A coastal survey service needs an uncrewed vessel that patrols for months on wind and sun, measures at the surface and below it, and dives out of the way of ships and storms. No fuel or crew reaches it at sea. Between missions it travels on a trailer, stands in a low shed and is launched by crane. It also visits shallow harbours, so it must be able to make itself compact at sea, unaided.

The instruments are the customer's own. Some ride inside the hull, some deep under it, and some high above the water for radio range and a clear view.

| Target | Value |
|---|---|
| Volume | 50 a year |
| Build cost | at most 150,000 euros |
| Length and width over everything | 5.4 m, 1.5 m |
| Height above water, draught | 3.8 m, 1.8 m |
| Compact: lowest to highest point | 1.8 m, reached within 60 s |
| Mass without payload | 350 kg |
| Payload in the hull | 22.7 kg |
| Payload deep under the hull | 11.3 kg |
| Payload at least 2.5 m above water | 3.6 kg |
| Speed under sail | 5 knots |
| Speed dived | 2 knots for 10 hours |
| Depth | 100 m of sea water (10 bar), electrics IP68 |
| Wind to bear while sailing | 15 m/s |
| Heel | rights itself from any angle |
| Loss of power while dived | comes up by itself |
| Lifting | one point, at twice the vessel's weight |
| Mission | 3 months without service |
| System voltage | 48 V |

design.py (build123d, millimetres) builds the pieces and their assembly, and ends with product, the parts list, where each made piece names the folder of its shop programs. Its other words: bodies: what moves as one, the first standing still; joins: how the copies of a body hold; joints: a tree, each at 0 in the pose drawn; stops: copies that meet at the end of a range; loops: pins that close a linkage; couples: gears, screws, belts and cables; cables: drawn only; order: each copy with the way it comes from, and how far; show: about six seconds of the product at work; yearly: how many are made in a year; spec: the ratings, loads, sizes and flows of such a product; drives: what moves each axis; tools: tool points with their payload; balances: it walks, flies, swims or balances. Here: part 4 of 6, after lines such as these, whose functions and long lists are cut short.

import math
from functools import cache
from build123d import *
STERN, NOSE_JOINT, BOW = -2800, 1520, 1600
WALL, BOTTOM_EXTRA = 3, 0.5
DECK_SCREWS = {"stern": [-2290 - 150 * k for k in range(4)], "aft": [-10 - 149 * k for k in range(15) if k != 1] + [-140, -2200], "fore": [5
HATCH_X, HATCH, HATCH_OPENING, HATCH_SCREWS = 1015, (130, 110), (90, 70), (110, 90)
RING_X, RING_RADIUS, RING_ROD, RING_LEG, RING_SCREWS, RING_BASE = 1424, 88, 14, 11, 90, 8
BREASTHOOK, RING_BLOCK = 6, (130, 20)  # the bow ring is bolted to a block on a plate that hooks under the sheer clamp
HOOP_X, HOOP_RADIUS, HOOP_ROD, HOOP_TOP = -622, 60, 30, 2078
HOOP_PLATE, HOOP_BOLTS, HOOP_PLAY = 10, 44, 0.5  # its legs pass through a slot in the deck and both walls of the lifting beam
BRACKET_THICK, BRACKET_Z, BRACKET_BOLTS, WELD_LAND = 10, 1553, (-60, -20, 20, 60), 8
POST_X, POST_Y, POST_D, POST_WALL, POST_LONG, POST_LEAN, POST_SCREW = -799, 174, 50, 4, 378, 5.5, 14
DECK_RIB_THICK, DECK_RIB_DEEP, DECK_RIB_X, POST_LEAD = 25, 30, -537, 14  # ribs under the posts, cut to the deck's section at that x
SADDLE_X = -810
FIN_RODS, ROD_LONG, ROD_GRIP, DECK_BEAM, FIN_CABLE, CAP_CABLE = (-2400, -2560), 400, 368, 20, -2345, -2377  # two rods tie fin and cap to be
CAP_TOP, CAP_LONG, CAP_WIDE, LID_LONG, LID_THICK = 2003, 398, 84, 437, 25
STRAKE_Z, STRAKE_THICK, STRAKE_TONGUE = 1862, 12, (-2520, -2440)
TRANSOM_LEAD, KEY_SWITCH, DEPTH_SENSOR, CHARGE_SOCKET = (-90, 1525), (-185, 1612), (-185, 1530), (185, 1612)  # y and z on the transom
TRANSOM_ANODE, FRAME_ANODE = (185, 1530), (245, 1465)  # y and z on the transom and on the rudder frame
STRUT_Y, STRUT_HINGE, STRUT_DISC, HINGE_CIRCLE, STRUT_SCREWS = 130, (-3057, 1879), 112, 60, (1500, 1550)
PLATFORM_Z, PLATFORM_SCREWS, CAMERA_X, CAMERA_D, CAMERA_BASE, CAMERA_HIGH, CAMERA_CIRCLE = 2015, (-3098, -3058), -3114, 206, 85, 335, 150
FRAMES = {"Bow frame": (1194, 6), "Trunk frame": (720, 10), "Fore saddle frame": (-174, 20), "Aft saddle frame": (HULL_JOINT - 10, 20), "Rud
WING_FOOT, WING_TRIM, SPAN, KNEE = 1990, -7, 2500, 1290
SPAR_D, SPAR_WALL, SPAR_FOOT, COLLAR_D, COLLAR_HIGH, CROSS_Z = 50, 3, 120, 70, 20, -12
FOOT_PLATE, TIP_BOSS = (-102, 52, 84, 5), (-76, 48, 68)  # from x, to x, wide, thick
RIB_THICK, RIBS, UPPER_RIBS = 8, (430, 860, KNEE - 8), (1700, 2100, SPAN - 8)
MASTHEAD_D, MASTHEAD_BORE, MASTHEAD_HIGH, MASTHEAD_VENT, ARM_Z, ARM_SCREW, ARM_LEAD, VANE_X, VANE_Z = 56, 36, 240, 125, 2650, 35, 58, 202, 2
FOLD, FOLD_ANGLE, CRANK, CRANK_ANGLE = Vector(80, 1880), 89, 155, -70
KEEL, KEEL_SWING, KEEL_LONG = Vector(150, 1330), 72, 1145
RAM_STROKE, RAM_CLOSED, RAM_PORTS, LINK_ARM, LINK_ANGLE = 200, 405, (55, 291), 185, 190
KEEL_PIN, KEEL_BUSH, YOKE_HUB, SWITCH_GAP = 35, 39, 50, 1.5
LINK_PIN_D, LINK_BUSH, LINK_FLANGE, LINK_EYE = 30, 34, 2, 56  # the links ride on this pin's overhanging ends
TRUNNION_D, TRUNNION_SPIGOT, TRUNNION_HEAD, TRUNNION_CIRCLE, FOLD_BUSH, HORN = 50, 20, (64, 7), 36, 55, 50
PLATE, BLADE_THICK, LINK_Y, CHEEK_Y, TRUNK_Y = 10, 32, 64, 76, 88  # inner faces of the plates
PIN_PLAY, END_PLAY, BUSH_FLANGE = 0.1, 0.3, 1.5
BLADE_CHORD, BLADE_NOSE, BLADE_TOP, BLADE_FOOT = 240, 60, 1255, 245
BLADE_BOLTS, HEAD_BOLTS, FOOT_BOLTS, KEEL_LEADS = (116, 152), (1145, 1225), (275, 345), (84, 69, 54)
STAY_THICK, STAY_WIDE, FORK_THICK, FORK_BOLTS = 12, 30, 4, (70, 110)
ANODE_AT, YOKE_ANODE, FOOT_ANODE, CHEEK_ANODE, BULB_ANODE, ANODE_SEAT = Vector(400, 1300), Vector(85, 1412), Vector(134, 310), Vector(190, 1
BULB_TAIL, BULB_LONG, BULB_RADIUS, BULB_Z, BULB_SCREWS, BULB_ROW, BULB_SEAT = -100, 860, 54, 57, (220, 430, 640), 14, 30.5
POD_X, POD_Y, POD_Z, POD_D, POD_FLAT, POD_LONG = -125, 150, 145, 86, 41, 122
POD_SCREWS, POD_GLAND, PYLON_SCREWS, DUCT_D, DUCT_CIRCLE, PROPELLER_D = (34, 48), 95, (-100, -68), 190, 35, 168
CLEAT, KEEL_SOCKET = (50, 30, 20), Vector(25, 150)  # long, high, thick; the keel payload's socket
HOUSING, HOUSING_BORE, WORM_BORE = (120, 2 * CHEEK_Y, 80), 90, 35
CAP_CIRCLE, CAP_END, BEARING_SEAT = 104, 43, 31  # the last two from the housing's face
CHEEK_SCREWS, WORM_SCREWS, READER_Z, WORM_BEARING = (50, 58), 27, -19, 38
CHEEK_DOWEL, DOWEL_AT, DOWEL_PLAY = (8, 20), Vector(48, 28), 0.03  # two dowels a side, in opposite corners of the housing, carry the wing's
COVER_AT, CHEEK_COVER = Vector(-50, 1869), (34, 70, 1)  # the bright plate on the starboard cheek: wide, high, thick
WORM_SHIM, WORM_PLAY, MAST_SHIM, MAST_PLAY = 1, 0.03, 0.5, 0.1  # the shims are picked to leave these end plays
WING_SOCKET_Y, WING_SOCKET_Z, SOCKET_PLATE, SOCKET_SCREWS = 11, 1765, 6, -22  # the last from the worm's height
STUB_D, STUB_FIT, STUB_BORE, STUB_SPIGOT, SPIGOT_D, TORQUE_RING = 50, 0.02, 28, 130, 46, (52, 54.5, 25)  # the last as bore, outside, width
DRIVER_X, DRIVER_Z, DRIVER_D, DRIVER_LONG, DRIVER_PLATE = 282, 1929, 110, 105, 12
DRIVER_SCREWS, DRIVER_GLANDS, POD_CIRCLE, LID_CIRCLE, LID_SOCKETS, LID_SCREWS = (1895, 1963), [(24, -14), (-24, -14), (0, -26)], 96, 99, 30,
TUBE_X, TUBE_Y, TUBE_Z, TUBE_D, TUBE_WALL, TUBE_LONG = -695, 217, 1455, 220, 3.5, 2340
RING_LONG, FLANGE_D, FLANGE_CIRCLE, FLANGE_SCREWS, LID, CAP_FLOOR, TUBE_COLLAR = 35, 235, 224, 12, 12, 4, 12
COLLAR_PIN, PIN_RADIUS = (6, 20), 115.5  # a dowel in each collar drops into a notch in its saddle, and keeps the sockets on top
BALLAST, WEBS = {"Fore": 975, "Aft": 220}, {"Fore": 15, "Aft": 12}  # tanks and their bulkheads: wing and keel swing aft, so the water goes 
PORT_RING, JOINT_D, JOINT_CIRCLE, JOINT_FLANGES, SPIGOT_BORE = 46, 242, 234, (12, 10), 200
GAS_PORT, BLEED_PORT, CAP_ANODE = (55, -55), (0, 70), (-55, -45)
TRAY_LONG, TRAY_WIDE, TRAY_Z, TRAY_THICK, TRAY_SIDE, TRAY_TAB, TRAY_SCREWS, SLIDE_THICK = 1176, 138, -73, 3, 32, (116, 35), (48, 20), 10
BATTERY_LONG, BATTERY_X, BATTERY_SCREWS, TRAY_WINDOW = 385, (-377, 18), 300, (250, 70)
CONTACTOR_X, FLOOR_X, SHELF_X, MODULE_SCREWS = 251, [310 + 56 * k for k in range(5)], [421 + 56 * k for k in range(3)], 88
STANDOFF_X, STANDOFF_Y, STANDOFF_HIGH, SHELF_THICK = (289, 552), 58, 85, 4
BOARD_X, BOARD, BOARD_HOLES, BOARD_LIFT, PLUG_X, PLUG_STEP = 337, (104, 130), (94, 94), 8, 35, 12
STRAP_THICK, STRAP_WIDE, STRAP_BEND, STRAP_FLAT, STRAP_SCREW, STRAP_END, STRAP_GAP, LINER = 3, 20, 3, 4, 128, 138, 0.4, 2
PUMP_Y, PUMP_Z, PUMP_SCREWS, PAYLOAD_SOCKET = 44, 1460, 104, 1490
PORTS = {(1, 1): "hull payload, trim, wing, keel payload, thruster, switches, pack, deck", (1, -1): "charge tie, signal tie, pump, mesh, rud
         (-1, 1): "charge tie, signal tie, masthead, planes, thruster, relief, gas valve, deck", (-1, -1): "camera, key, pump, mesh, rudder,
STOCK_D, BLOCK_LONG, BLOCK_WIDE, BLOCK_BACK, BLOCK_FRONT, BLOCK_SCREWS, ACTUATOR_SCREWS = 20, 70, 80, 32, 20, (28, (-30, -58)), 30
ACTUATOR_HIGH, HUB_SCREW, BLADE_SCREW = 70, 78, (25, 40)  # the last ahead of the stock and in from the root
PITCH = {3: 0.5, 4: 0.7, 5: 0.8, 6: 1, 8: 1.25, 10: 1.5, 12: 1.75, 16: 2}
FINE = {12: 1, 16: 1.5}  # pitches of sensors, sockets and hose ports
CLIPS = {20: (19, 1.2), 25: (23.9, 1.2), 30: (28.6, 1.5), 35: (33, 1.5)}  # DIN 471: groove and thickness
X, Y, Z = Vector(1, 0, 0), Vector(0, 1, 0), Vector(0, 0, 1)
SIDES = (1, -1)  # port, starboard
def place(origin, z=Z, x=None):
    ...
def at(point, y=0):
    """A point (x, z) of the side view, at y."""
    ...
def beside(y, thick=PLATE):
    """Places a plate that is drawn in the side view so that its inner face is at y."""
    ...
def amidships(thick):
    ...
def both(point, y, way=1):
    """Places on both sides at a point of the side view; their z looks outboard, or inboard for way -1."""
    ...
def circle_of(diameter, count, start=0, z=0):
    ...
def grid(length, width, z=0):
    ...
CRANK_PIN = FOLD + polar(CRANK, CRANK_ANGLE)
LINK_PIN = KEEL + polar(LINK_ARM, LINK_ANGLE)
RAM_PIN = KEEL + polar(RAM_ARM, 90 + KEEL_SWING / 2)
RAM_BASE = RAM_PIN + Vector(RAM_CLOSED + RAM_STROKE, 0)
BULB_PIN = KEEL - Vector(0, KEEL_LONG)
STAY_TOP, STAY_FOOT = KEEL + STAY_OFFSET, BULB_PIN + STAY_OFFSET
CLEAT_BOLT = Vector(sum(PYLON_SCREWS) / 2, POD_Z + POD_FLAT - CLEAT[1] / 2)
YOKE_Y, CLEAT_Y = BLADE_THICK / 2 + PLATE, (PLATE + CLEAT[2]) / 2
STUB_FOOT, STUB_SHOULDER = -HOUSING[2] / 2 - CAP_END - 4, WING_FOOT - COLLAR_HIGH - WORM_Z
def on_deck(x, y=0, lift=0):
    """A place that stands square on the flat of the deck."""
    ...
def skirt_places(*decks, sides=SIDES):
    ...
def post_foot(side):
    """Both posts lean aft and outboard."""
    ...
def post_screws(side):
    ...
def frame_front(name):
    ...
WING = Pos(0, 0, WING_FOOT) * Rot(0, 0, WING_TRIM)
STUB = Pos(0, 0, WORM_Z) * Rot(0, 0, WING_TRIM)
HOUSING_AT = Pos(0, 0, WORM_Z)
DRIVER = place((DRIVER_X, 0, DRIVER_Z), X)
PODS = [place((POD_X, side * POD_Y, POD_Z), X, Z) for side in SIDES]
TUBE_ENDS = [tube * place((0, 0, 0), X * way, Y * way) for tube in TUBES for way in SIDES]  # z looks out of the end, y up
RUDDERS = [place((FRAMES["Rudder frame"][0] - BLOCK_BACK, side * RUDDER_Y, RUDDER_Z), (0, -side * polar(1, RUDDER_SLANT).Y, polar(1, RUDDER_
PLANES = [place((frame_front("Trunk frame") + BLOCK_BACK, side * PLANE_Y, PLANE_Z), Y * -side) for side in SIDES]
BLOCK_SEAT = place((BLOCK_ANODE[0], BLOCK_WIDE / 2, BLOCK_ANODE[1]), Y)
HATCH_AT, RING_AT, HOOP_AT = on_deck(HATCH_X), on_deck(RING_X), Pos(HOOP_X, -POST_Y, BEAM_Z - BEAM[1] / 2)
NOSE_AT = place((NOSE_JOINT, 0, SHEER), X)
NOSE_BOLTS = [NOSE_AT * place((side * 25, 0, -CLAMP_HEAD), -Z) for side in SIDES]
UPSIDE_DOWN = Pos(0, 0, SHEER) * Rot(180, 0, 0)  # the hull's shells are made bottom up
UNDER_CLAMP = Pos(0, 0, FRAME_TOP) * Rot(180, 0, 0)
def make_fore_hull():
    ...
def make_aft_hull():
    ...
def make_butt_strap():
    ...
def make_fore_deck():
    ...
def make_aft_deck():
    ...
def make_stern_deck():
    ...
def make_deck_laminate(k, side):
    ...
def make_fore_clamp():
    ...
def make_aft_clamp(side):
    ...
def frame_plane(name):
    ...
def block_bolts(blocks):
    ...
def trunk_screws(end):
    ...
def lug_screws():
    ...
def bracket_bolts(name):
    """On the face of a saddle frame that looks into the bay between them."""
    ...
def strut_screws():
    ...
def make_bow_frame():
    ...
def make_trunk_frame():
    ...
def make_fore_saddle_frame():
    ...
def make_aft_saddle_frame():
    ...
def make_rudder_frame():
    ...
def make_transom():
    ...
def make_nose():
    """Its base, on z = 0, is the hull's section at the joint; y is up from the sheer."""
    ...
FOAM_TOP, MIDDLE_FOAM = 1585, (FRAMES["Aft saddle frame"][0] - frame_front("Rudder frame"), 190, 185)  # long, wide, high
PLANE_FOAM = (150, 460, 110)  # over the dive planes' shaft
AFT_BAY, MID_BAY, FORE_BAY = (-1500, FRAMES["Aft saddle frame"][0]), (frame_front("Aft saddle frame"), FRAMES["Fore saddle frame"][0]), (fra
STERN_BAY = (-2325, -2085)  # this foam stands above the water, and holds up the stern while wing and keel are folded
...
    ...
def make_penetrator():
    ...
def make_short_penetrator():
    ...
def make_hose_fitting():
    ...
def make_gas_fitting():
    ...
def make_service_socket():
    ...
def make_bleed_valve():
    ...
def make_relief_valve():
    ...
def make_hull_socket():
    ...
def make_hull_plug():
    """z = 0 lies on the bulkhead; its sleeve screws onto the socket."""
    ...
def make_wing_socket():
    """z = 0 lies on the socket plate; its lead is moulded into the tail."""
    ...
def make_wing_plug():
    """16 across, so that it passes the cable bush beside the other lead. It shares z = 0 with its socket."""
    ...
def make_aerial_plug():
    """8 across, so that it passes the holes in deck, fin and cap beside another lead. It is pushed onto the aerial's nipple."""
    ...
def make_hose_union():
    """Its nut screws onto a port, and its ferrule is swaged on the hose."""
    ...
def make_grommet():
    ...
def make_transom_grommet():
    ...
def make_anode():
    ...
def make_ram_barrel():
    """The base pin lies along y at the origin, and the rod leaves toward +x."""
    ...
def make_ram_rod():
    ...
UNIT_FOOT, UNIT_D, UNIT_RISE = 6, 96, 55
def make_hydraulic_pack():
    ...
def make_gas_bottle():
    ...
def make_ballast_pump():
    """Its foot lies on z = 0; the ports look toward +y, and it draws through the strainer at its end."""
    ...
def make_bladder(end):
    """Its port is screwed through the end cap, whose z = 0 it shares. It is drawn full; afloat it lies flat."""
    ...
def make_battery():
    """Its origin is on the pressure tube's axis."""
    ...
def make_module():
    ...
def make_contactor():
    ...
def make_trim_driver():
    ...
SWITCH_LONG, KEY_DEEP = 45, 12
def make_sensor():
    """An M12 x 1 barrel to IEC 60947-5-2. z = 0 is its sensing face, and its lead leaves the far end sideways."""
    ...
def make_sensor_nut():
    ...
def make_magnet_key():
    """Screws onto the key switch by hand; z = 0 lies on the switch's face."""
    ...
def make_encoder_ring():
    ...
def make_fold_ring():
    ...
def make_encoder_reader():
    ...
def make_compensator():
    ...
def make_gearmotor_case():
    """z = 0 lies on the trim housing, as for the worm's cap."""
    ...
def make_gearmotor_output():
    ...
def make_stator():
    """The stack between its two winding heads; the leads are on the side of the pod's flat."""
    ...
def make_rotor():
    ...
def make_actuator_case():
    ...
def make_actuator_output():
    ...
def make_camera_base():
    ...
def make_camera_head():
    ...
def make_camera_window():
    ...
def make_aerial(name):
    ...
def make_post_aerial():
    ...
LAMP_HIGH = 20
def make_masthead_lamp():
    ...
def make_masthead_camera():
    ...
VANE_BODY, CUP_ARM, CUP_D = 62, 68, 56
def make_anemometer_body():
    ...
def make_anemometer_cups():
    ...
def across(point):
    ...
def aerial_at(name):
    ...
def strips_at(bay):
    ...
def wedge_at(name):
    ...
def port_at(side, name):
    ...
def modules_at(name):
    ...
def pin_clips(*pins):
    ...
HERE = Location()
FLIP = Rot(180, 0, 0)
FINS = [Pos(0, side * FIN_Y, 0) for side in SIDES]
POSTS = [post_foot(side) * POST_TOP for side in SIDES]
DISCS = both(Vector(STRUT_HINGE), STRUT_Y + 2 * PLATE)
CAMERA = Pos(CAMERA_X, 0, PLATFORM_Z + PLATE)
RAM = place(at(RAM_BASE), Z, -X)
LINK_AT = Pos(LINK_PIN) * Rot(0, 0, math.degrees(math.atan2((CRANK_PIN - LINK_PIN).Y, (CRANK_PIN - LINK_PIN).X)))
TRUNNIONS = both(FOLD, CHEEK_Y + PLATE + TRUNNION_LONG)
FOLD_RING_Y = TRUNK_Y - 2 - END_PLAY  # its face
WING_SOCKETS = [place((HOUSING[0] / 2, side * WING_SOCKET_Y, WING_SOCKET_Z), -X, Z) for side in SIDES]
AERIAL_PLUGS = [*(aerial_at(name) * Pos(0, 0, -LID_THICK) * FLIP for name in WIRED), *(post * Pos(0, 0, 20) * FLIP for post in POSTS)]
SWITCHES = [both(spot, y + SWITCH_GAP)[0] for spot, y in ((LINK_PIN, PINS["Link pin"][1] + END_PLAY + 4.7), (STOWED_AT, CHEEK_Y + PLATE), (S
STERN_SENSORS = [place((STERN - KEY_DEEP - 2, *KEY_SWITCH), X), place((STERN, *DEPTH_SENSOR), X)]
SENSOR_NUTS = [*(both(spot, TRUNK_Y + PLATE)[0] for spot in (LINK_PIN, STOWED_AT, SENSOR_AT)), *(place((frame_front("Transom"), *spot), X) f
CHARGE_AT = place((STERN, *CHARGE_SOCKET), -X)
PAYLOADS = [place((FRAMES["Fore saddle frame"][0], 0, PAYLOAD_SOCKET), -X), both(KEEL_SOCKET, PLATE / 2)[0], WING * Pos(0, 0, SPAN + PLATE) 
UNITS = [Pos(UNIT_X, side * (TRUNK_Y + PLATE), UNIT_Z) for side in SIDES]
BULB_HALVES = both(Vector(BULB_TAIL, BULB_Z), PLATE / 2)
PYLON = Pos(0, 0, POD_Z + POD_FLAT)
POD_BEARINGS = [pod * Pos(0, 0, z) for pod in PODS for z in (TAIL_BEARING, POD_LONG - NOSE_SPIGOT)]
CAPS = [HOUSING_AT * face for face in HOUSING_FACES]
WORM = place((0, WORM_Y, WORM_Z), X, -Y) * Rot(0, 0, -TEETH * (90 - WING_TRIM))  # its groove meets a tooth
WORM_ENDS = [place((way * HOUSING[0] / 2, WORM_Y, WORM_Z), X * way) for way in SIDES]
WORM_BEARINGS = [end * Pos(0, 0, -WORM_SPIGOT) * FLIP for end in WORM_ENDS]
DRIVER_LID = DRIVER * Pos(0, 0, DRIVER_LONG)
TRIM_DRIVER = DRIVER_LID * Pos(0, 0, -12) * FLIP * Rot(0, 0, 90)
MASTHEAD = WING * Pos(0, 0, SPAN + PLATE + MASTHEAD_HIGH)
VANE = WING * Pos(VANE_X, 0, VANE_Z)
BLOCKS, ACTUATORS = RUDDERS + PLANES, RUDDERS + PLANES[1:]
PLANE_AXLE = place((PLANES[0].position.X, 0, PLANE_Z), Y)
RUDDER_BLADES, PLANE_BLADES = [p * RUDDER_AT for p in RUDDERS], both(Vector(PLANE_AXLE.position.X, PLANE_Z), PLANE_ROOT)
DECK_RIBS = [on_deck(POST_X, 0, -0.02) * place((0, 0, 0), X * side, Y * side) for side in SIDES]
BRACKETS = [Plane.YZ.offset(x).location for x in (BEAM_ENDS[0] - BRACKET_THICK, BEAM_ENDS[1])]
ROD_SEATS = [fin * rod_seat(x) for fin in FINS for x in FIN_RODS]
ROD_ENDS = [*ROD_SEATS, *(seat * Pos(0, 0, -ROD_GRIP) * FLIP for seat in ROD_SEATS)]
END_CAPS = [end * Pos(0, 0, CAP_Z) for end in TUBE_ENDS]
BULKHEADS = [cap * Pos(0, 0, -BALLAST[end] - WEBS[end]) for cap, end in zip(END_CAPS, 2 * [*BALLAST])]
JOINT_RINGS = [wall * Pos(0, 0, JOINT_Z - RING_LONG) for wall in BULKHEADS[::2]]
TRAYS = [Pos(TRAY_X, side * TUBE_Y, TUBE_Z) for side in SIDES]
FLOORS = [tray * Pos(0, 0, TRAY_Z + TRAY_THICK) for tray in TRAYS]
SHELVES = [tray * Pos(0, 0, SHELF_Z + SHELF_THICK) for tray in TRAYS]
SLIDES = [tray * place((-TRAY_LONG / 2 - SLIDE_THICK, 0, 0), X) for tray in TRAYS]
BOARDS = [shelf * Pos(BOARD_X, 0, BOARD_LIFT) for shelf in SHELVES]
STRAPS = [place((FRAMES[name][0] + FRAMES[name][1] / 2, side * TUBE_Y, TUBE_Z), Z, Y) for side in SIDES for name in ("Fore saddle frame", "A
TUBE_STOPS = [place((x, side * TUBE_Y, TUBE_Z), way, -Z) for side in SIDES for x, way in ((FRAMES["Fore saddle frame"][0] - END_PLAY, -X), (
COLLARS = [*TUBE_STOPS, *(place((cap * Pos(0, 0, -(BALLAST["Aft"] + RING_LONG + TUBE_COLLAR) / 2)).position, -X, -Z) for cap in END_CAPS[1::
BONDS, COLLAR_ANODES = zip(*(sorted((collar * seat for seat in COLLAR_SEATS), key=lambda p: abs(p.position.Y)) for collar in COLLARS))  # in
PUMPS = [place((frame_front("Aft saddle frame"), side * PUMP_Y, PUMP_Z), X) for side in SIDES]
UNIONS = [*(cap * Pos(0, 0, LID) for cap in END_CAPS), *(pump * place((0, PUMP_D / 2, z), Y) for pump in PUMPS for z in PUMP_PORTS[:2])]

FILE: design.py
ANODES = [*both(ANODE_AT, TRUNK_Y + PLATE), both(BULB_ANODE, PLATE / 2)[0], *both(YOKE_ANODE, YOKE_Y), *both(FOOT_ANODE, YOKE_Y), both(CHEEK_ANODE, CHEEK_Y + PLATE)[1],
          *(cap * Pos(*CAP_ANODE, LID) for cap in END_CAPS), *(wall * BULKHEAD_ANODE for wall in BULKHEADS[::2]), *COLLAR_ANODES,
          *(block * BLOCK_SEAT for block in RUDDERS), place((frame_front("Rudder frame"), *FRAME_ANODE), X), place((STERN, *TRANSOM_ANODE), -X)]  # plastic bushes and glue part the metal into islands, and each has its own
HULL_SOCKETS = [port_at(side, name) for (side, _), names in PORTS.items() for name in names.split(", ") if name != "relief"]

# Screws: size, and the place of each head. Those in metal are set with thread locker, which also keeps stainless off aluminium
SCREWS = {
    "Deck screw": ("ISO7380 M5x16", skirt_places(*DECK_SCREWS)),
    "Nose screw": ("TAPPING 4.2x45", NOSE_BOLTS),
    "Hatch screw": ("TAPPING 4.2x19", [HATCH_AT * p for p in grid(*HATCH_SCREWS, 4)]),
    "Ring screw": ("ISO7380 M8x30", [RING_AT * Pos(side * RING_SCREWS / 2, 0, RING_BASE) for side in SIDES]),
    "Breasthook screw": ("ISO10642 M8x25", ring_block_screws()),
    "Hoop screw": ("ISO4762 M12x35", [HOOP_AT * FLIP * p for p in circle_of(2 * HOOP_RADIUS, 2, 0, HOOP_PLATE)]),
    "Hoop bolt": ("ISO4762 M6x16", [HOOP_AT * FLIP * p for p in circle_of(HOOP_BOLTS, 2, 0, HOOP_PLATE)]),
    "Bracket screw": ("ISO4762 M8x40", [p * Pos(0, 0, BRACKET_THICK) for name in ("Aft saddle frame", "Fore saddle frame") for p in bracket_bolts(name)]),
    "Post screw": ("TAPPING 5.5x50", [p * Pos(0, 0, -WALL - DECK_RIB_DEEP - 0.02) * FLIP for side in SIDES for p in post_screws(side)]),
    "Strut screw": ("ISO4762 M6x16", strut_screws()),
    "Hinge screw": ("ISO10642 M8x30", [disc * p for disc in DISCS for p in circle_of(HINGE_CIRCLE, 2, 90, PLATE)]),
    "Platform screw": ("ISO4762 M6x20", [Pos(x, side * (STRUT_Y + 1.5 * PLATE), PLATFORM_Z + PLATE) for side in SIDES for x in PLATFORM_SCREWS]),
    "Camera screw": ("ISO4762 M6x20", [CAMERA * p * FLIP for p in circle_of(CAMERA_CIRCLE, 4, 45, -PLATE)]),
    "Fore trunk screw": ("ISO4762 M6x25", trunk_screws("fore")),
    "Aft trunk screw": ("ISO4762 M6x40", [p * Pos(0, 0, 6) for p in trunk_screws("aft")]),
    "Tie screw": ("ISO10642 M6x25", tie_screws()),
    "Lug screw": ("ISO4762 M6x25", lug_screws()),
    "Trunnion screw": ("ISO4762 M6x30", [trunnion * p for trunnion in TRUNNIONS for p in circle_of(TRUNNION_CIRCLE, 4, 45, TRUNNION_HEAD[1])]),
    "Anode screw": ("ISO4762 M6x16", [p * Pos(0, 0, ANODE_SEAT) for p in ANODES]),
    "Bonding screw": ("ISO4026 M6x10", [p * Pos(0, 0, 10 - (JOINT_D - TUBE_D) / 2) for p in BONDS]),  # its tip bears on a bared spot of the tube
    "Unit screw": ("ISO4762 M6x16", [both(spot, TRUNK_Y + PLATE + UNIT_FOOT)[k] for k in (0, 1) for spot in unit_screws()]),
    "Blade bolt": ("ISO4762 M10x65", [both(spot, YOKE_Y)[1] for spot in blade_bolts(HEAD_BOLTS + FOOT_BOLTS)]),
    "Fork bolt": ("ISO4762 M8x30", [both(STAY_FOOT + Y * z, STAY_THICK / 2 + FORK_THICK)[1] for z in FORK_BOLTS]),
    "Bulb screw": ("ISO4762 M8x40", [half * Pos(x, BULB_ROW, BULB_SEAT) for half in BULB_HALVES for x in BULB_SCREWS]),
    "Cleat bolt": ("ISO4762 M8x65", both(CLEAT_BOLT, PLATE / 2 + CLEAT[2])[1:]),
    "Pylon screw": ("ISO4762 M6x20", [PYLON * Pos(x, side * CLEAT_Y, 8) for side in SIDES for x in PYLON_SCREWS]),
    "Pod screw": ("ISO4762 M6x16", [PYLON * Pos(POD_X + x, side * POD_Y, 8) for side in SIDES for x in POD_SCREWS]),
    "Duct screw": ("ISO7380 M4x12", [pod * p * FLIP for pod in PODS for p in circle_of(DUCT_CIRCLE, 3, 0, -6)]),
    "Pod nose screw": ("ISO10642 M4x14", [pod * p for pod in PODS for p in NOSE_SCREWS]),
    "Propeller screw": ("ISO4762 M4x16", [pod * HUB_SCREW_AT for pod in PODS]),
    "Bearing cap screw": ("ISO4762 M6x20", [cap * p for cap in CAPS for p in circle_of(CAP_CIRCLE, 6, 30, 10)]),
    "Worm screw": ("ISO4762 M5x16", [HOUSING_AT * p for way in SIDES for p in worm_screws(way, 8)]),

    "Socket screw": ("ISO4762 M5x12", [HOUSING_AT * p for p in socket_screws(SOCKET_PLATE)]),
    "Cheek screw": ("ISO10642 M6x20", [p for side in SIDES for p in cheek_screws(side)]),
    "Driver pod screw": ("ISO4762 M5x20", [DRIVER * p * FLIP for p in circle_of(POD_CIRCLE, 4, 45, -DRIVER_PLATE)]),
    "Driver lid screw": ("ISO4762 M5x20", [DRIVER_LID * p for p in circle_of(LID_CIRCLE, 6, 0, 10)]),
    "Trim driver screw": ("ISO4762 M4x10", [TRIM_DRIVER * Pos(0, side * LID_SCREWS, 4) for side in SIDES]),
    "Cross bolt": ("ISO4762 M8x20", [WING * p for p in cross_holes(CROSS_Z)]),
    "Arm screw": ("ISO4762 M5x12", [WING * place((-MASTHEAD_D / 2 - 4, 0, ARM_Z + ARM_SCREW), -X)]),
    "Block bolt": ("ISO4762 M6x60", block_bolts(PLANES)),
    "Rudder bolt": ("ISO4762 M6x70", block_bolts(RUDDERS)),
    "Actuator screw": ("ISO4762 M6x16", [unit * Pos(0, side * ACTUATOR_SCREWS, 6) for unit in ACTUATORS for side in SIDES]),
    "Hub screw": ("ISO4762 M6x30", [unit * place((16, 0, HUB_SCREW), X) for unit in ACTUATORS]),
    "Rudder screw": ("ISO4026 M8x50", [blade * BLADE_SCREW_AT for blade in RUDDER_BLADES]),
    "Plane screw": ("ISO4026 M8x50", [blade * BLADE_SCREW_AT for blade in PLANE_BLADES]),
    "Joint screw": ("ISO4762 M4x20", [ring * p * FLIP for ring in JOINT_RINGS for p in flange_screws(JOINT_CIRCLE, RING_LONG - JOINT_FLANGES[1])]),
    "End cap screw": ("ISO4762 M5x20", [cap * p for cap in END_CAPS for p in flange_screws(FLANGE_CIRCLE, LID)]),
    "Tray screw": ("ISO4762 M5x10", [wall * p * Pos(0, 0, TRAY_THICK) for wall in BULKHEADS[::2] for p in TRAY_HOLES]),
    "Slide screw": ("ISO4762 M5x12", [slide * Pos(p.position + Z * (SLIDE_THICK + TRAY_THICK)) for slide in SLIDES for p in TRAY_HOLES]),
    "Battery screw": ("ISO4762 M6x12", [tray * place((x, y, TRAY_Z), -Z) for tray in TRAYS for x, y in BATTERY_BOLTS]),
    "Floor screw": ("ISO4762 M3x6", [floor * Pos(x, y, 3) for floor in FLOORS for x, y in module_screws((CONTACTOR_X, *FLOOR_X))]),
    "Module screw": ("ISO4762 M3x6", [shelf * Pos(x, y, 3) for shelf in SHELVES for x, y in module_screws(SHELF_X)]),
    "Shelf screw": ("ISO4762 M4x10", [shelf * Pos(*spot) for shelf in SHELVES for spot in STANDOFFS]),
    "Board screw": ("ISO4762 M3x6", [board * p for board in BOARDS for p in grid(*BOARD_HOLES, 1.6)]),
    "Strap screw": ("ISO4762 M6x16", [strap * Pos(way * STRAP_SCREW, 0, STRAP_THICK) for strap in STRAPS for way in SIDES]),
    "Pump screw": ("ISO4762 M6x20", [pump * Pos(0, way * PUMP_SCREWS / 2, 6) for pump in PUMPS for way in SIDES]),
}


def screws(name):
    return [p * screw(SCREWS[name][0]) for p in SCREWS[name][1]]


if __name__ == "__main__":
    assembly = Compound(children=[
        UPSIDE_DOWN * make_fore_hull(),  # Fore hull-1
        UPSIDE_DOWN * make_aft_hull(),  # Aft hull-1
        UPSIDE_DOWN * make_butt_strap(),  # Butt strap-1
        HERE * make_fore_deck(),  # Fore deck-1
        HERE * make_aft_deck(),  # Aft deck-1
        HERE * make_stern_deck(),  # Stern deck-1
        NOSE_AT * make_nose(),  # Nose-1
        HERE * make_fore_clamp(),  # Fore sheer clamp-1
        HERE * make_aft_clamp(1),  # Port sheer clamp-1
        HERE * make_aft_clamp(-1),  # Starboard sheer clamp-1
        frame_plane("Bow frame").location * make_bow_frame(),  # Bow frame-1
        frame_plane("Trunk frame").location * make_trunk_frame(),  # Trunk frame-1
        frame_plane("Fore saddle frame").location * make_fore_saddle_frame(),  # Fore saddle frame-1
        frame_plane("Aft saddle frame").location * make_aft_saddle_frame(),  # Aft saddle frame-1
        frame_plane("Rudder frame").location * make_rudder_frame(),  # Rudder frame-1
        frame_plane("Transom").location * make_transom(),  # Transom-1
        place((frame_front("Transom"), *TRANSOM_LEAD), X) * make_transom_grommet(),  # Transom grommet-1
        STERN_SENSORS[0] * make_sensor(),  # Magnetic key switch-1
        STERN_SENSORS[0] * FLIP * make_magnet_key(),  # Magnet key-1
        STERN_SENSORS[1] * make_sensor(),  # Depth sensor-1
        CHARGE_AT * make_service_socket(),  # Charge socket-1
        *[p * make_service_socket() for p in PAYLOADS],  # Payload socket
        Pos(frame_front("Rudder frame"), 0, FOAM_TOP - MIDDLE_FOAM[2] / 2) * make_middle_foam(),  # Middle foam-1
        *[p * make_foam_strip("Side foam") for p in strips_at(MID_BAY)],  # Side foam
        *[p * make_foam_strip("Bilge foam") for p in strips_at(MID_BAY)],  # Bilge foam
        *[p * make_foam_strip("Aft side foam") for p in strips_at(AFT_BAY)],  # Aft side foam
        *[p * make_foam_strip("Fore side foam") for p in strips_at(FORE_BAY)],  # Fore side foam
        *[p * make_foam_strip("Fore bilge foam") for p in strips_at(FORE_BAY)],  # Fore bilge foam
        *[p * make_foam_strip("Stern foam") for p in strips_at(STERN_BAY)],  # Stern foam
        wedge_at("Bow foam") * make_foam_wedge("Bow foam"),  # Bow foam-1
        Pos(FOAM_WEDGES["Bow foam"][0], 0, WEDGE_TOP - PLANE_FOAM[2] / 2) * make_plane_foam(),  # Plane foam-1
        wedge_at("Stem foam") * make_foam_wedge("Stem foam"),  # Stem foam-1
        HERE * make_deck_laminate(0, 1),  # Port deck laminate A-1
        HERE * make_deck_laminate(1, 1),  # Port deck laminate B-1
        HERE * make_deck_laminate(2, 1),  # Port deck laminate C-1
        HERE * make_deck_laminate(3, 1),  # Port deck laminate D-1
        HERE * make_deck_laminate(4, 1),  # Port deck laminate E-1
        HERE * make_deck_laminate(0, -1),  # Starboard deck laminate A-1
        HERE * make_deck_laminate(1, -1),  # Starboard deck laminate B-1
        HERE * make_deck_laminate(2, -1),  # Starboard deck laminate C-1
        HERE * make_deck_laminate(3, -1),  # Starboard deck laminate D-1
        HERE * make_deck_laminate(4, -1),  # Starboard deck laminate E-1
        HATCH_AT * make_hatch(),  # Hatch-1
        HATCH_AT * Pos(0, 0, -WALL - 12.05) * make_hatch_frame(),  # Hatch frame-1
        RING_AT * make_ring_base(),  # Ring base-1
        RING_AT * Pos(0, 0, RING_BASE) * make_bow_ring(),  # Bow ring-1
        amidships(RING_BLOCK[1]) * make_ring_backing(),  # Ring backing-1
        UNDER_CLAMP * make_breasthook(),  # Breasthook-1
        *[p * make_deck_rib() for p in DECK_RIBS],  # Deck rib
        HOOP_AT * make_hoop(),  # Hoop-1
        HOOP_AT * FLIP * make_hoop_plate(),  # Hoop plate-1
        HOOP_AT * make_lifting_beam(),  # Lifting beam-1
        *[p * make_beam_bracket() for p in BRACKETS],  # Beam bracket
        place((FRAMES["Aft saddle frame"][0], 0, BRACKET_Z), -X) * make_bracket_backing(),  # Bracket backing-1
        *[post_foot(side) * make_post_foot() for side in SIDES],  # Post foot
        *[p * make_post() for p in POSTS],  # Post
        *[p * Pos(0, 0, POST_LONG) * make_post_cap() for p in POSTS],  # Post cap
        *[p * Pos(0, 0, 35) * make_post_aerial() for p in POSTS],  # Mesh aerial
        *[p * make_aerial_plug() for p in AERIAL_PLUGS],  # Aerial plug
        Plane.YZ.offset(SADDLE_X).location * make_wing_saddle(),  # Wing saddle-1
        *[p * FIN_ON_BED.inverse() * make_fin() for p in FINS],  # Fin
        *[p * make_fin_cap() for p in FINS],  # Fin cap
        on_deck(FIN_RODS[0]) * place((0, 0, 0), X) * make_deck_beam(FIN_RODS[0]),  # Fore deck beam-1
        on_deck(FIN_RODS[1]) * place((0, 0, 0), X) * make_deck_beam(FIN_RODS[1]),  # Aft deck beam-1
        *[p * Pos(0, 0, -(ROD_GRIP + ROD_LONG) / 2) * make_fin_rod() for p in ROD_SEATS],  # Fin rod
        *[p * make_washer() for p in ROD_ENDS],  # Fin washer
        *[p * Pos(0, 0, 1.6) * make_lock_nut(8) for p in ROD_ENDS],  # Fin nut
        FINS[0] * Pos(0, 0, CAP_TOP) * make_fin_lid(1),  # Port fin lid-1
        FINS[1] * Pos(0, 0, CAP_TOP) * make_fin_lid(-1),  # Starboard fin lid-1
        FINS[0] * Pos(0, 0, STRAKE_Z) * make_strake(),  # Strake-1
        FINS[1] * Pos(0, 0, STRAKE_Z + STRAKE_THICK) * FLIP * make_strake(),  # Strake-2
        aerial_at("Whip aerial") * make_aerial("Whip aerial"),  # Whip aerial-1
        aerial_at("Satellite puck") * make_aerial("Satellite puck"),  # Satellite puck-1
        aerial_at("Strobe") * make_aerial("Strobe"),  # Strobe-1
        aerial_at("Positioning aerial") * make_aerial("Positioning aerial"),  # Positioning aerial-1
        aerial_at("Cellular aerial") * make_aerial("Cellular aerial"),  # Cellular aerial-1
        *[beside(side * STRUT_Y) * make_strut() for side in SIDES],  # Strut
        *[beside(side * (STRUT_Y + PLATE)) * make_strut_arm() for side in SIDES],  # Strut arm
        *[p * make_strut_disc() for p in DISCS],  # Strut disc
        CAMERA * Pos(0, 0, -PLATE) * make_platform(),  # Platform-1
        CAMERA * make_camera_base(),  # Camera base-1
        CAMERA * make_camera_head(),  # Camera head-1
        CAMERA * make_camera_window(),  # Camera window-1

        WING * make_wing_skin(1),  # Port wing skin-1
        WING * make_wing_skin(-1),  # Starboard wing skin-1
        WING * make_wing_laminate(1),  # Port wing laminate-1
        WING * make_wing_laminate(-1),  # Starboard wing laminate-1
        WING * make_spar(),  # Spar-1
        WING * make_spar_collar(),  # Spar collar-1
        WING * Pos(0, 0, -FOOT_PLATE[3]) * make_foot_plate(),  # Foot plate-1
        WING * make_nose_strip(),  # Nose strip-1
        WING * SPAR_HOLE * make_grommet(),  # Spar grommet-1
        WING * make_rib(0),  # Root rib-1
        *[WING * Pos(0, 0, z) * make_rib(RIBS[0]) for z in RIBS],  # Main rib
        WING * Pos(0, 0, UPPER_RIBS[0]) * make_rib(UPPER_RIBS[0]),  # Middle rib-1
        WING * Pos(0, 0, UPPER_RIBS[1]) * make_rib(UPPER_RIBS[1]),  # Upper rib-1
        WING * Pos(0, 0, UPPER_RIBS[2]) * make_rib(UPPER_RIBS[2]),  # Tip rib-1
        WING * clip_plane().location * make_corner_rib(),  # Corner rib-1
        WING * Pos(0, 0, SPAN) * make_wing_tip(),  # Wing tip-1
        WING * Pos(0, 0, SPAN + PLATE) * make_tip_boss(),  # Tip boss-1
        WING * Pos(0, 0, SPAN + PLATE) * make_masthead_post(),  # Masthead post-1
        WING * Pos(0, 0, ARM_Z) * make_masthead_arm(),  # Masthead arm-1
        MASTHEAD * make_masthead_lamp(),  # Masthead lamp-1
        MASTHEAD * Pos(0, 0, LAMP_HIGH) * make_masthead_camera(),  # Masthead camera-1
        VANE * make_anemometer_body(),  # Anemometer body-1
        VANE * Pos(0, 0, VANE_BODY + 16) * make_anemometer_cups(),  # Anemometer cups-1

        HOUSING_AT * make_trim_housing(),  # Trim housing-1
        *[p * make_bearing_cap() for p in CAPS],  # Bearing cap
        *[p * Pos(0, 0, -5.5) * o_ring(86, 2.5) for p in CAPS],  # Bearing cap O-ring
        *[p * Pos(0, 0, BEARING_SEAT - 12) * make_mast_bearing("outer") for p in CAPS],  # Mast bearing outer
        *[p * Pos(0, 0, BEARING_SEAT - 12) * make_mast_bearing("inner") for p in CAPS],  # Mast bearing inner
        *[p * Pos(0, 0, BEARING_SEAT + MAST_PLAY / 2) * make_shim(65, 71.8, MAST_SHIM) for p in CAPS],  # Mast shim
        *[p * Pos(0, 0, CAP_END - 1) * FLIP * make_lip_seal(STUB_D, 65, 8) for p in CAPS],  # Mast seal
        STUB * make_mast_stub(),  # Mast stub-1
        STUB * Pos(0, 0, STUB_FOOT) * FLIP * make_flanged_bush(25, STUB_BORE + 0.1, PLATE, BUSH_FLANGE),  # Cable bush-1
        STUB * Pos(0, 0, -10) * make_torque_ring(),  # Torque ring-1
        STUB * make_worm_wheel(),  # Worm wheel-1
        STUB * Pos(0, 0, READER_Z - 9) * make_encoder_ring(),  # Encoder ring-1
        STUB * Pos(0, 0, READER_Z - 9) * FLIP * make_stub_spacer(),  # Stub spacer-1
        HOUSING_AT * READER_AT * make_encoder_reader(),  # Encoder reader-1
        WORM * make_worm(),  # Worm-1
        *[p * make_taper_outer_ring() for p in WORM_BEARINGS],  # Worm bearing outer
        *[p * make_taper_inner_ring() for p in WORM_BEARINGS],  # Worm bearing inner
        WORM_ENDS[1] * Pos(0, 0, WORM_PLAY - WORM_SPIGOT) * make_shim(25, WORM_BORE - 0.2, WORM_SHIM),  # Worm shim-1
        *[p * Pos(0, 0, -5) * o_ring(32, 2) for p in WORM_ENDS],  # Worm O-ring
        WORM_ENDS[1] * make_worm_cap(),  # Worm cap-1
        WORM_ENDS[1] * Pos(0, 0, 8) * make_compensator(),  # Oil compensator-1
        WORM_ENDS[0] * make_gearmotor_case(),  # Trim gearmotor case-1
        WORM * Pos(0, 0, HOUSING[0] / 2) * make_gearmotor_output(),  # Trim gearmotor output-1
        *[p * Pos(0, 0, PLATE - CHEEK_DOWEL[1]) * make_dowel(*CHEEK_DOWEL) for side in SIDES for p in cheek_dowels(side)],  # Cheek dowel
        beside(CHEEK_Y) * make_cradle_cheek(1),  # Port cheek-1
        beside(-CHEEK_Y) * make_cradle_cheek(-1),  # Starboard cheek-1
        place(at(COVER_AT, -CHEEK_Y - PLATE), -Y) * make_cheek_cover(),  # Cheek cover-1
        HOUSING_AT * place((HOUSING[0] / 2, 0, 0), X) * make_socket_plate(),  # Socket plate-1
        *[p * make_wing_socket() for p in WING_SOCKETS],  # Wing socket
        *[p * make_wing_plug() for p in WING_SOCKETS],  # Wing plug
        DRIVER * Pos(0, 0, -DRIVER_PLATE) * make_driver_plate(),  # Driver plate-1
        DRIVER * make_driver_pod(),  # Driver pod-1
        *[DRIVER * Pos(spot) * FLIP * make_penetrator() for spot in DRIVER_GLANDS],  # Driver penetrator
        DRIVER_LID * make_driver_lid(),  # Driver lid-1
        DRIVER_LID * Pos(0, 0, -6) * o_ring(84, 2.5),  # Driver O-ring-1
        *[DRIVER_LID * Pos(0, side * LID_SOCKETS, 10) * make_service_socket() for side in SIDES],  # Service socket
        TRIM_DRIVER * make_trim_driver(),  # Trim driver-1

        *[beside(side * TRUNK_Y) * make_trunk_plate() for side in SIDES],  # Trunk plate
        TRUNK_TIE * make_trunk_tie(),  # Trunk tie-1
        *[p * Rot(0, 0, 90) * make_trunk_backing() for p in trunk_screws("aft")[1::3]],  # Trunk backing
        *[beside(side * BLADE_THICK / 2) * make_trunk_lug() for side in SIDES],  # Trunk lug
        *[p * make_trunnion() for p in TRUNNIONS],  # Trunnion
        *[p * make_flanged_bush(TRUNNION_D, FOLD_BUSH, PLATE, BUSH_FLANGE) for p in both(FOLD, TRUNK_Y, -1)],  # Fold bush
        *[p * make_shim(TRUNNION_D + 0.2, TRUNNION_HEAD[0], BUSH_FLANGE) for p in both(FOLD, TRUNK_Y + PLATE)],  # Fold washer
        *[p * make_flanged_bush(KEEL_PIN, KEEL_BUSH, PLATE, 2) for p in both(KEEL, TRUNK_Y, -1)],  # Keel bush
        *[p * make_sensor() for p in SWITCHES[:2]],  # End switch
        SWITCHES[2] * make_sensor(),  # Fold sensor-1
        *[p * make_sensor_nut() for p in SENSOR_NUTS],  # Sensor nut
        *[p * make_anode() for p in ANODES],  # Anode
        UNITS[0] * make_hydraulic_pack(),  # Hydraulic pack-1
        UNITS[1] * make_gas_bottle(),  # Gas bottle-1
        RAM * make_ram_barrel(),  # Ram barrel-1
        RAM * Pos(RAM_STROKE, 0, 0) * make_ram_rod(),  # Ram rod-1
        *[across(point) * Pos(0, 0, -15) * make_ram_bush() for point in (RAM_BASE, RAM_PIN)],  # Ram bush
        *[RAM * Pos(x, 0, 40) * make_hose_fitting() for x in RAM_PORTS],  # Hose fitting
        *[across(point) * make_pin("Ram pin") for point in (RAM_BASE, RAM_PIN)],  # Ram pin
        *[p * make_circlip(25) for p in pin_clips(("Ram pin", RAM_BASE), ("Ram pin", RAM_PIN))],  # Ram circlip
        *[beside(side * BLADE_THICK / 2) * make_yoke() for side in SIDES],  # Yoke
        across(KEEL) * make_pin("Keel pin"),  # Keel pin-1
        *[p * make_circlip(KEEL_PIN) for p in pin_clips(("Keel pin", KEEL))],  # Keel circlip
        both(KEEL, YOKE_Y)[1] * make_keel_spacer(),  # Keel spacer-1
        both(KEEL, YOKE_Y)[0] * make_keel_spacer(True),  # Ring spacer-1
        both(KEEL, FOLD_RING_Y, -1)[0] * make_fold_ring(),  # Fold ring-1
        across(LINK_PIN) * make_pin("Link pin"),  # Link pin-1
        *[p * make_link_spacer() for p in both(LINK_PIN, YOKE_Y)],  # Link spacer
        *[beside(side * LINK_Y) * LINK_AT * make_link() for side in SIDES],  # Link
        *[p * make_flanged_bush(20, 23, PLATE, BUSH_FLANGE) for p in both(CRANK_PIN, LINK_Y + PLATE)],  # Link bush
        *[p * make_flanged_bush(LINK_PIN_D, LINK_BUSH, PLATE, LINK_FLANGE) for p in both(LINK_PIN, LINK_Y + PLATE)],  # Lower link bush
        *[p * make_circlip(LINK_PIN_D) for p in pin_clips(("Link pin", LINK_PIN))],  # Link circlip
        across(CRANK_PIN) * make_pin("Crank pin"),  # Crank pin-1
        across(CRANK_PIN) * Pos(0, 0, END_PLAY - LINK_Y) * make_crank_spacer(),  # Crank spacer-1
        *[across(point) * make_pin("Short pin") for point in (STAY_TOP, BULB_PIN)],  # Short pin
        across(STAY_FOOT) * make_pin("Fork pin"),  # Fork pin-1
        *[p * make_circlip(20) for p in pin_clips(("Crank pin", CRANK_PIN), ("Short pin", STAY_TOP), ("Short pin", BULB_PIN), ("Fork pin", STAY_FOOT))],  # Circlip
        Pos(KEEL.X, 0, 0) * make_keel_blade(),  # Keel blade-1
        Pos(KEEL.X, 0, BLADE_FOOT - 5) * make_keel_gland(),  # Keel gland-1
        *[beside(side * BLADE_THICK / 2) * make_keel_foot() for side in SIDES],  # Keel foot
        *[both(spot, YOKE_Y)[0] * make_lock_nut(10) for spot in blade_bolts(HEAD_BOLTS + FOOT_BOLTS)],  # Blade nut
        amidships(STAY_THICK) * Pos(STAY_TOP) * make_stay(),  # Stay-1
        *[p * make_stay_bush() for p in both(STAY_TOP, STAY_THICK / 2)],  # Stay bush
        *[beside(side * STAY_THICK / 2, FORK_THICK) * Pos(STAY_FOOT) * make_stay_fork() for side in SIDES],  # Stay fork
        *[both(STAY_FOOT + Y * z, STAY_THICK / 2 + FORK_THICK)[0] * make_lock_nut(8) for z in FORK_BOLTS],  # Fork nut
        amidships(PLATE) * make_bulb_spine(),  # Bulb spine-1
        *[p * make_bulb_bush() for p in both(BULB_PIN, PLATE / 2)],  # Bulb bush
        across(STAY_FOOT) * Pos(0, 0, -PLATE / 2) * make_plain_bush(),  # Fork bush-1
        *[p * make_bulb_half() for p in BULB_HALVES],  # Bulb half
        PYLON * make_pylon(),  # Pylon-1
        *[beside(side * PLATE / 2, CLEAT[2]) * Pos(CLEAT_BOLT) * make_pylon_cleat() for side in SIDES],  # Pylon cleat
        both(CLEAT_BOLT, PLATE / 2 + CLEAT[2])[0] * make_lock_nut(8),  # Cleat nut-1

        *[p * make_thruster_pod() for p in PODS],  # Thruster pod
        *[p * make_thruster_nose() for p in PODS],  # Thruster nose
        *[p * Pos(0, 0, POD_LONG - NOSE_SPIGOT + 4.5) * o_ring(67, 2) for p in PODS],  # Thruster O-ring
        *[p * Pos(0, 0, 7) * FLIP * make_lip_seal(12, 22, 6) for p in PODS],  # Thruster seal
        *[p * make_bearing("6001", "outer") for p in POD_BEARINGS],  # Thruster bearing outer
        *[p * make_bearing("6001", "inner") for p in POD_BEARINGS],  # Thruster bearing inner

        *[p * Pos(0, 0, TAIL_BEARING - WAVE_ROOM) * make_wave_washer() for p in PODS],  # Wave washer
        *[p * Pos(0, 0, STATOR_Z) * make_stator() for p in PODS],  # Thruster stator
        *[p * Pos(0, 0, STATOR_Z - 2) * make_rotor() for p in PODS],  # Thruster rotor
        *[p * make_thruster_shaft() for p in PODS],  # Thruster shaft
        *[p * place((POD_FLAT, 0, POD_GLAND), X) * make_short_penetrator() for p in PODS],  # Thruster penetrator
        *[p * make_propeller() for p in PODS],  # Propeller
        *[p * make_duct() for p in PODS],  # Duct

        *[p * make_stock_block() for p in BLOCKS],  # Stock block
        *[p * end * make_flanged_bush(20, 23, 15, BUSH_FLANGE) for p in BLOCKS for end in (HERE, Pos(0, 0, -BLOCK_LONG) * FLIP)],  # Stock bush
        *[p * Pos(0, 0, -BLOCK_BACK - BLOCK_FRONT - FRAMES["Rudder frame"][1]) * FLIP * make_lock_nut(6) for p in block_bolts(RUDDERS)],  # Rudder nut
        *[p * make_actuator_case() for p in ACTUATORS],  # Actuator case
        *[p * make_actuator_output() for p in ACTUATORS],  # Actuator output
        *[p * make_rudder_stock() for p in RUDDERS],  # Rudder stock
        *[p * make_rudder() for p in RUDDER_BLADES],  # Rudder
        PLANE_AXLE * make_plane_shaft(),  # Plane shaft-1
        *[p * make_dive_plane() for p in PLANE_BLADES],  # Dive plane

        *[p * Pos(0, 0, -TUBE_LENGTHS["Dry"]) * make_pressure_tube("Dry") for p in JOINT_RINGS],  # Pressure tube
        *[p * Pos(0, 0, -BALLAST["Fore"]) * make_pressure_tube("Fore") for p in END_CAPS[::2]],  # Fore tank tube
        *[p * Pos(0, 0, -BALLAST["Aft"]) * make_pressure_tube("Aft") for p in END_CAPS[1::2]],  # Aft tank tube
        *[p * make_joint_ring() for p in JOINT_RINGS],  # Joint ring
        *[p * make_tube_collar() for p in COLLARS],  # Tube collar
        *[p * Pos(PIN_RADIUS, 0, TUBE_COLLAR - COLLAR_PIN[1]) * make_dowel(*COLLAR_PIN) for p in TUBE_STOPS],  # Collar pin
        *[p * Pos(0, 0, TUBE_LONG / 2) * make_end_ring() for p in TUBE_ENDS],  # End ring
        *[p * make_end_cap() for p in END_CAPS],  # End cap
        *[p * Pos(0, 0, z) * o_ring(207, 3.53) for p in END_CAPS for z in CAP_RINGS],  # End cap O-ring
        *[p * Pos(*BLEED_PORT, LID) * make_bleed_valve() for p in END_CAPS],  # Bleed valve
        *[p * Pos(*GAS_PORT, LID) * make_gas_fitting() for p in END_CAPS],  # Gas fitting
        *[p * make_bladder("Fore") for p in END_CAPS[::2]],  # Fore bladder
        *[p * make_bladder("Aft") for p in END_CAPS[1::2]],  # Aft bladder
        *[p * make_hose_union() for p in UNIONS],  # Hose union
        *[p * make_bulkhead() for p in BULKHEADS[::2]],  # Bulkhead
        *[p * make_aft_bulkhead() for p in BULKHEADS[1::2]],  # Aft bulkhead
        *[p * Pos(0, 0, JOINT_Z + z) * o_ring(207, 3.53) for p in BULKHEADS[::2] for z in CAP_RINGS],  # Bulkhead O-ring
        *[p * make_hull_socket() for p in HULL_SOCKETS],  # Hull socket
        *[p * make_hull_plug() for p in HULL_SOCKETS],  # Hull plug
        *[port_at(side, "relief") * make_relief_valve() for side in SIDES],  # Relief valve
        *[p * Pos(0, 0, TRAY_Z) * make_tray() for p in TRAYS],  # Tray
        *[p * make_tray_slide() for p in SLIDES],  # Tray slide
        *[p * Pos(x, 0, 0) * make_battery() for p in TRAYS for x in BATTERY_X],  # Battery
        *[p * Pos(CONTACTOR_X, 0, 0) * make_contactor() for p in FLOORS],  # Contactor
        *[p * make_module() for p in modules_at("Converter")],  # Converter
        *[p * make_module() for p in modules_at("Pump driver")],  # Pump driver
        *[p * make_module() for p in modules_at("Network switch")],  # Network switch
        *[p * make_module() for p in modules_at("Mesh radio")],  # Mesh radio
        *[p * make_module() for p in modules_at("Modem")],  # Modem
        *[p * Pos(spot) * make_standoff(4, 7, STANDOFF_HIGH) for p in FLOORS for spot in STANDOFFS],  # Shelf standoff
        *[p * Pos(*spot, -TRAY_THICK) * FLIP * make_lock_nut(4) for p in FLOORS for spot in STANDOFFS],  # Standoff nut
        *[p * Pos(0, 0, -SHELF_THICK) * make_shelf() for p in SHELVES],  # Shelf
        *[p * make_module() for p in modules_at("Solar tracker")],  # Solar tracker
        *[p * make_module() for p in modules_at("Thruster driver")],  # Thruster driver
        modules_at("Pack driver")[0] * make_module(),  # Pack driver-1
        modules_at("Computer")[1] * make_module(),  # Computer-1
        *[p * hole * make_standoff(3, 5.5, BOARD_LIFT) for p in BOARDS for hole in grid(*BOARD_HOLES, -BOARD_LIFT)],  # Board standoff
        BOARDS[0] * make_power_board(),  # Power board-1
        BOARDS[1] * make_controller_board(),  # Controller board-1
        *[p * make_strap() for p in STRAPS],  # Strap
        *[p * make_strap_liner() for p in STRAPS],  # Strap liner
        *[p * make_ballast_pump() for p in PUMPS],  # Ballast pump

        *screws("Deck screw"),  # Deck screw
        *screws("Nose screw"),  # Nose screw
        *screws("Hatch screw"),  # Hatch screw
        *screws("Ring screw"),  # Ring screw
        *screws("Breasthook screw"),  # Breasthook screw
        *screws("Hoop screw"),  # Hoop screw
        *screws("Hoop bolt"),  # Hoop bolt
        *screws("Bracket screw"),  # Bracket screw
        *screws("Post screw"),  # Post screw
        *screws("Strut screw"),  # Strut screw
        *screws("Hinge screw"),  # Hinge screw
        *screws("Platform screw"),  # Platform screw
        *screws("Camera screw"),  # Camera screw
        *screws("Fore trunk screw"),  # Fore trunk screw
        *screws("Aft trunk screw"),  # Aft trunk screw
        *screws("Tie screw"),  # Tie screw
        *screws("Lug screw"),  # Lug screw
        *screws("Trunnion screw"),  # Trunnion screw
        *screws("Anode screw"),  # Anode screw
        *screws("Bonding screw"),  # Bonding screw
        *screws("Unit screw"),  # Unit screw
        *screws("Blade bolt"),  # Blade bolt
        *screws("Fork bolt"),  # Fork bolt
        *screws("Bulb screw"),  # Bulb screw
        *screws("Cleat bolt"),  # Cleat bolt
        *screws("Pylon screw"),  # Pylon screw
        *screws("Pod screw"),  # Pod screw
        *screws("Duct screw"),  # Duct screw
        *screws("Pod nose screw"),  # Pod nose screw
        *screws("Propeller screw"),  # Propeller screw
        *screws("Bearing cap screw"),  # Bearing cap screw
        *screws("Worm screw"),  # Worm screw
        *screws("Socket screw"),  # Socket screw
        *screws("Cheek screw"),  # Cheek screw
        *screws("Driver pod screw"),  # Driver pod screw
        *screws("Driver lid screw"),  # Driver lid screw
        *screws("Trim driver screw"),  # Trim driver screw
        *screws("Cross bolt"),  # Cross bolt
        *screws("Arm screw"),  # Arm screw
        *screws("Block bolt"),  # Block bolt
        *screws("Rudder bolt"),  # Rudder bolt
        *screws("Actuator screw"),  # Actuator screw
        *screws("Hub screw"),  # Hub screw
        *screws("Rudder screw"),  # Rudder screw
        *screws("Plane screw"),  # Plane screw
        *screws("Joint screw"),  # Joint screw
        *screws("End cap screw"),  # End cap screw
        *screws("Tray screw"),  # Tray screw
        *screws("Slide screw"),  # Slide screw
        *screws("Battery screw"),  # Battery screw
        *screws("Floor screw"),  # Floor screw
        *screws("Module screw"),  # Module screw
        *screws("Shelf screw"),  # Shelf screw
        *screws("Board screw"),  # Board screw
        *screws("Strap screw"),  # Strap screw
        *screws("Pump screw"),  # Pump screw
    ])


# ---------------------------------------------------------------- Parts list

ALLOY, SHEET, STAINLESS = "aluminium 6061-T6", "aluminium 5052-H32", "stainless steel 316"
BUSH_PLASTIC = "filled pps with solid lubricant"  # takes up 0.1 % of water, so it does not swell shut
HAZE, BLACK, ANODISED, CELLS = "#66758c paint", "black paint", "black anodised", "#171b24 plastic"

# Made pieces by material and finish
MADE = {
    ("ASA", HAZE): "Fore hull, Aft hull, Fore deck, Aft deck, Stern deck, Nose, Port wing skin, Starboard wing skin, Fin, Rudder, Dive plane",
    ("ASA", "black plastic"): "Post foot, Fin cap, Masthead arm, Propeller, Duct",
    ("ASA", "grey plastic"): "Butt strap, Nose strip",
    ("ABS", HAZE): "Wing tip, Root rib, Corner rib",
    ("ABS", "grey plastic"): "Fore sheer clamp, Port sheer clamp, Starboard sheer clamp, Fore saddle frame, Aft saddle frame, Main rib, Middle rib, Upper rib, Tip rib, Hatch frame, Deck rib, Fore deck beam, Aft deck beam",
    ("ABS", "black plastic"): "Hatch, Port fin lid, Starboard fin lid, Strake, Post, Post cap, Tip boss",
    ("foam", "yellow foam"): "Middle foam, Side foam, Bilge foam, Fore side foam, Fore bilge foam, Aft side foam, Stern foam, Plane foam, Bow foam, Stem foam",
    ("rubber", "black rubber"): "Wing saddle, Keel gland",
    ("acetal (POM)", "white plastic"): "Keel spacer, Ring spacer, Link spacer, Crank spacer, Stay bush, Bulb bush, Tray slide",
    (SHEET, "aluminium"): "Bow frame, Trunk frame, Rudder frame, Breasthook, Cheek cover, Tray, Shelf",
    (SHEET, HAZE): "Transom",
    (SHEET, ANODISED): "Foot plate",
    (ALLOY, HAZE): "Keel blade, Strut disc",
    (ALLOY, "grey paint"): "Spar, Pressure tube, Fore tank tube, Aft tank tube",
    (ALLOY, "aluminium"): "Stub spacer, Tube collar, Ring backing, Hoop, Hoop plate, Lifting beam, Beam bracket, Bracket backing",
    (ALLOY, ANODISED): "Strut, Strut arm, Platform, Spar collar, Masthead post, Trim housing, Bearing cap, Worm cap, Port cheek, Starboard cheek, Driver plate, Driver pod, Driver lid, "
                       "Socket plate, Trunk plate, Trunk tie, Trunk backing, Trunk lug, Yoke, Link, Pylon, Pylon cleat, Thruster pod, Thruster nose, Stock block, End ring, End cap, Joint ring, Bulkhead, Aft bulkhead",
    (STAINLESS, "stainless steel"): "Mast stub, Ram pin, Keel pin, Link pin, Crank pin, Short pin, Fork pin, Keel foot, Stay, Stay fork, Bulb spine, Thruster shaft, Rudder stock, Plane shaft, Strap",
    (STAINLESS, BLACK): "Ring base, Bow ring, Trunnion",
    ("cast iron", HAZE): "Bulb half",
    ("FR4", "green"): "Power board, Controller board",
}


def bought(name, grams, material="plastic", finish="black plastic", **words):
    return {"bought": name, "grams": grams, "material": material, "finish": finish, **words}


def thread(d, start, end, male=True, pitch=None):
    return {"male": male, "d": d, "pitch": pitch or PITCH[d], "from": list(start), "to": list(end)}


def stud(d, reach, pitch=None):
    return [thread(d, (0, 0, 0), (0, 0, -reach), pitch=pitch)]


def bush(size, grams):
    return bought(f"flanged plain bush {size}, plastic", grams, BUSH_PLASTIC, "dark grey plastic")


def circlip(d, grams):
    return bought(f"shaft circlip DIN 471 {d} x {CLIPS[d][1]}, stainless", grams, "stainless spring steel", "stainless steel", flexible=True)


def module(name, grams):
    return bought(name, grams, "aluminium", "grey paint")


def sensor(name):
    return bought(f"subsea {name}, M12 x 1", 35, "stainless steel", "stainless steel", threads=[thread(12, (0, 0, 0), (0, 0, SWITCH_LONG - 8), pitch=FINE[12])])


def wet_socket(use):
    return bought(f"wet-mate {use} socket M10 with dummy plug, glass-filled epoxy body", 14, "glass-filled epoxy", "black rubber", threads=stud(10, 12))


def port_thread(male, z0, z1):
    return thread(16, (0, 0, z0), (0, 0, z1), male, FINE[16])


def aerial(name, grams, finish="black plastic"):
    return bought(f"pressure-proof {name}, M12 stud", grams, finish=finish, threads=stud(12, LID_THICK))


def standoff(d, high, grams):
    return bought(f"male-female hexagon standoff M{d} x {high} + {2 * d}, brass", grams, "brass", "brass", threads=[*stud(d, 2 * d), thread(d, (0, 0, high), (0, 0, high - 2 * d), False)])


def penetrator(reach):
    return bought(f"potted cable penetrator M10 x {reach} with face seal, 100 bar", 9, "aluminium", ANODISED, threads=stud(10, reach))


RAM_NAME = "stainless hydraulic cylinder 50/30 x 200, eye ends bored 28, 180 bar"
MOTOR = "frameless torque motor 70 x 18, bore 40, 1.25 N m, 48 V"
GEARMOTOR = "planetary gear motor, brushless, oil-filled, 48 V 100 W, 33:1"
ACTUATOR = "subsea rotary actuator 24 V, 26 N m, hollow output, with driver and absolute encoder"
PAN_CAMERA = "pressure-proof camera, visible and thermal, with pan servo motor, Ethernet, 24 V 25 W"
MASTHEAD_UNIT = "masthead unit with all-round light, camera and aerial, Ethernet and CAN, 24 V 8 W"
ANEMOMETER = "wind sensor for speed and direction: cup rotor with one tabbed cup, and an angle encoder"
TAPER = "taper roller bearing 30202, 15 x 35 x 11.75"
A4 = {"material": "stainless steel A4", "finish": "stainless steel"}
DECK_WATTS = (18, 28, 28, 18, 10)
SIDE_NAMES = ("Port", "Starboard")
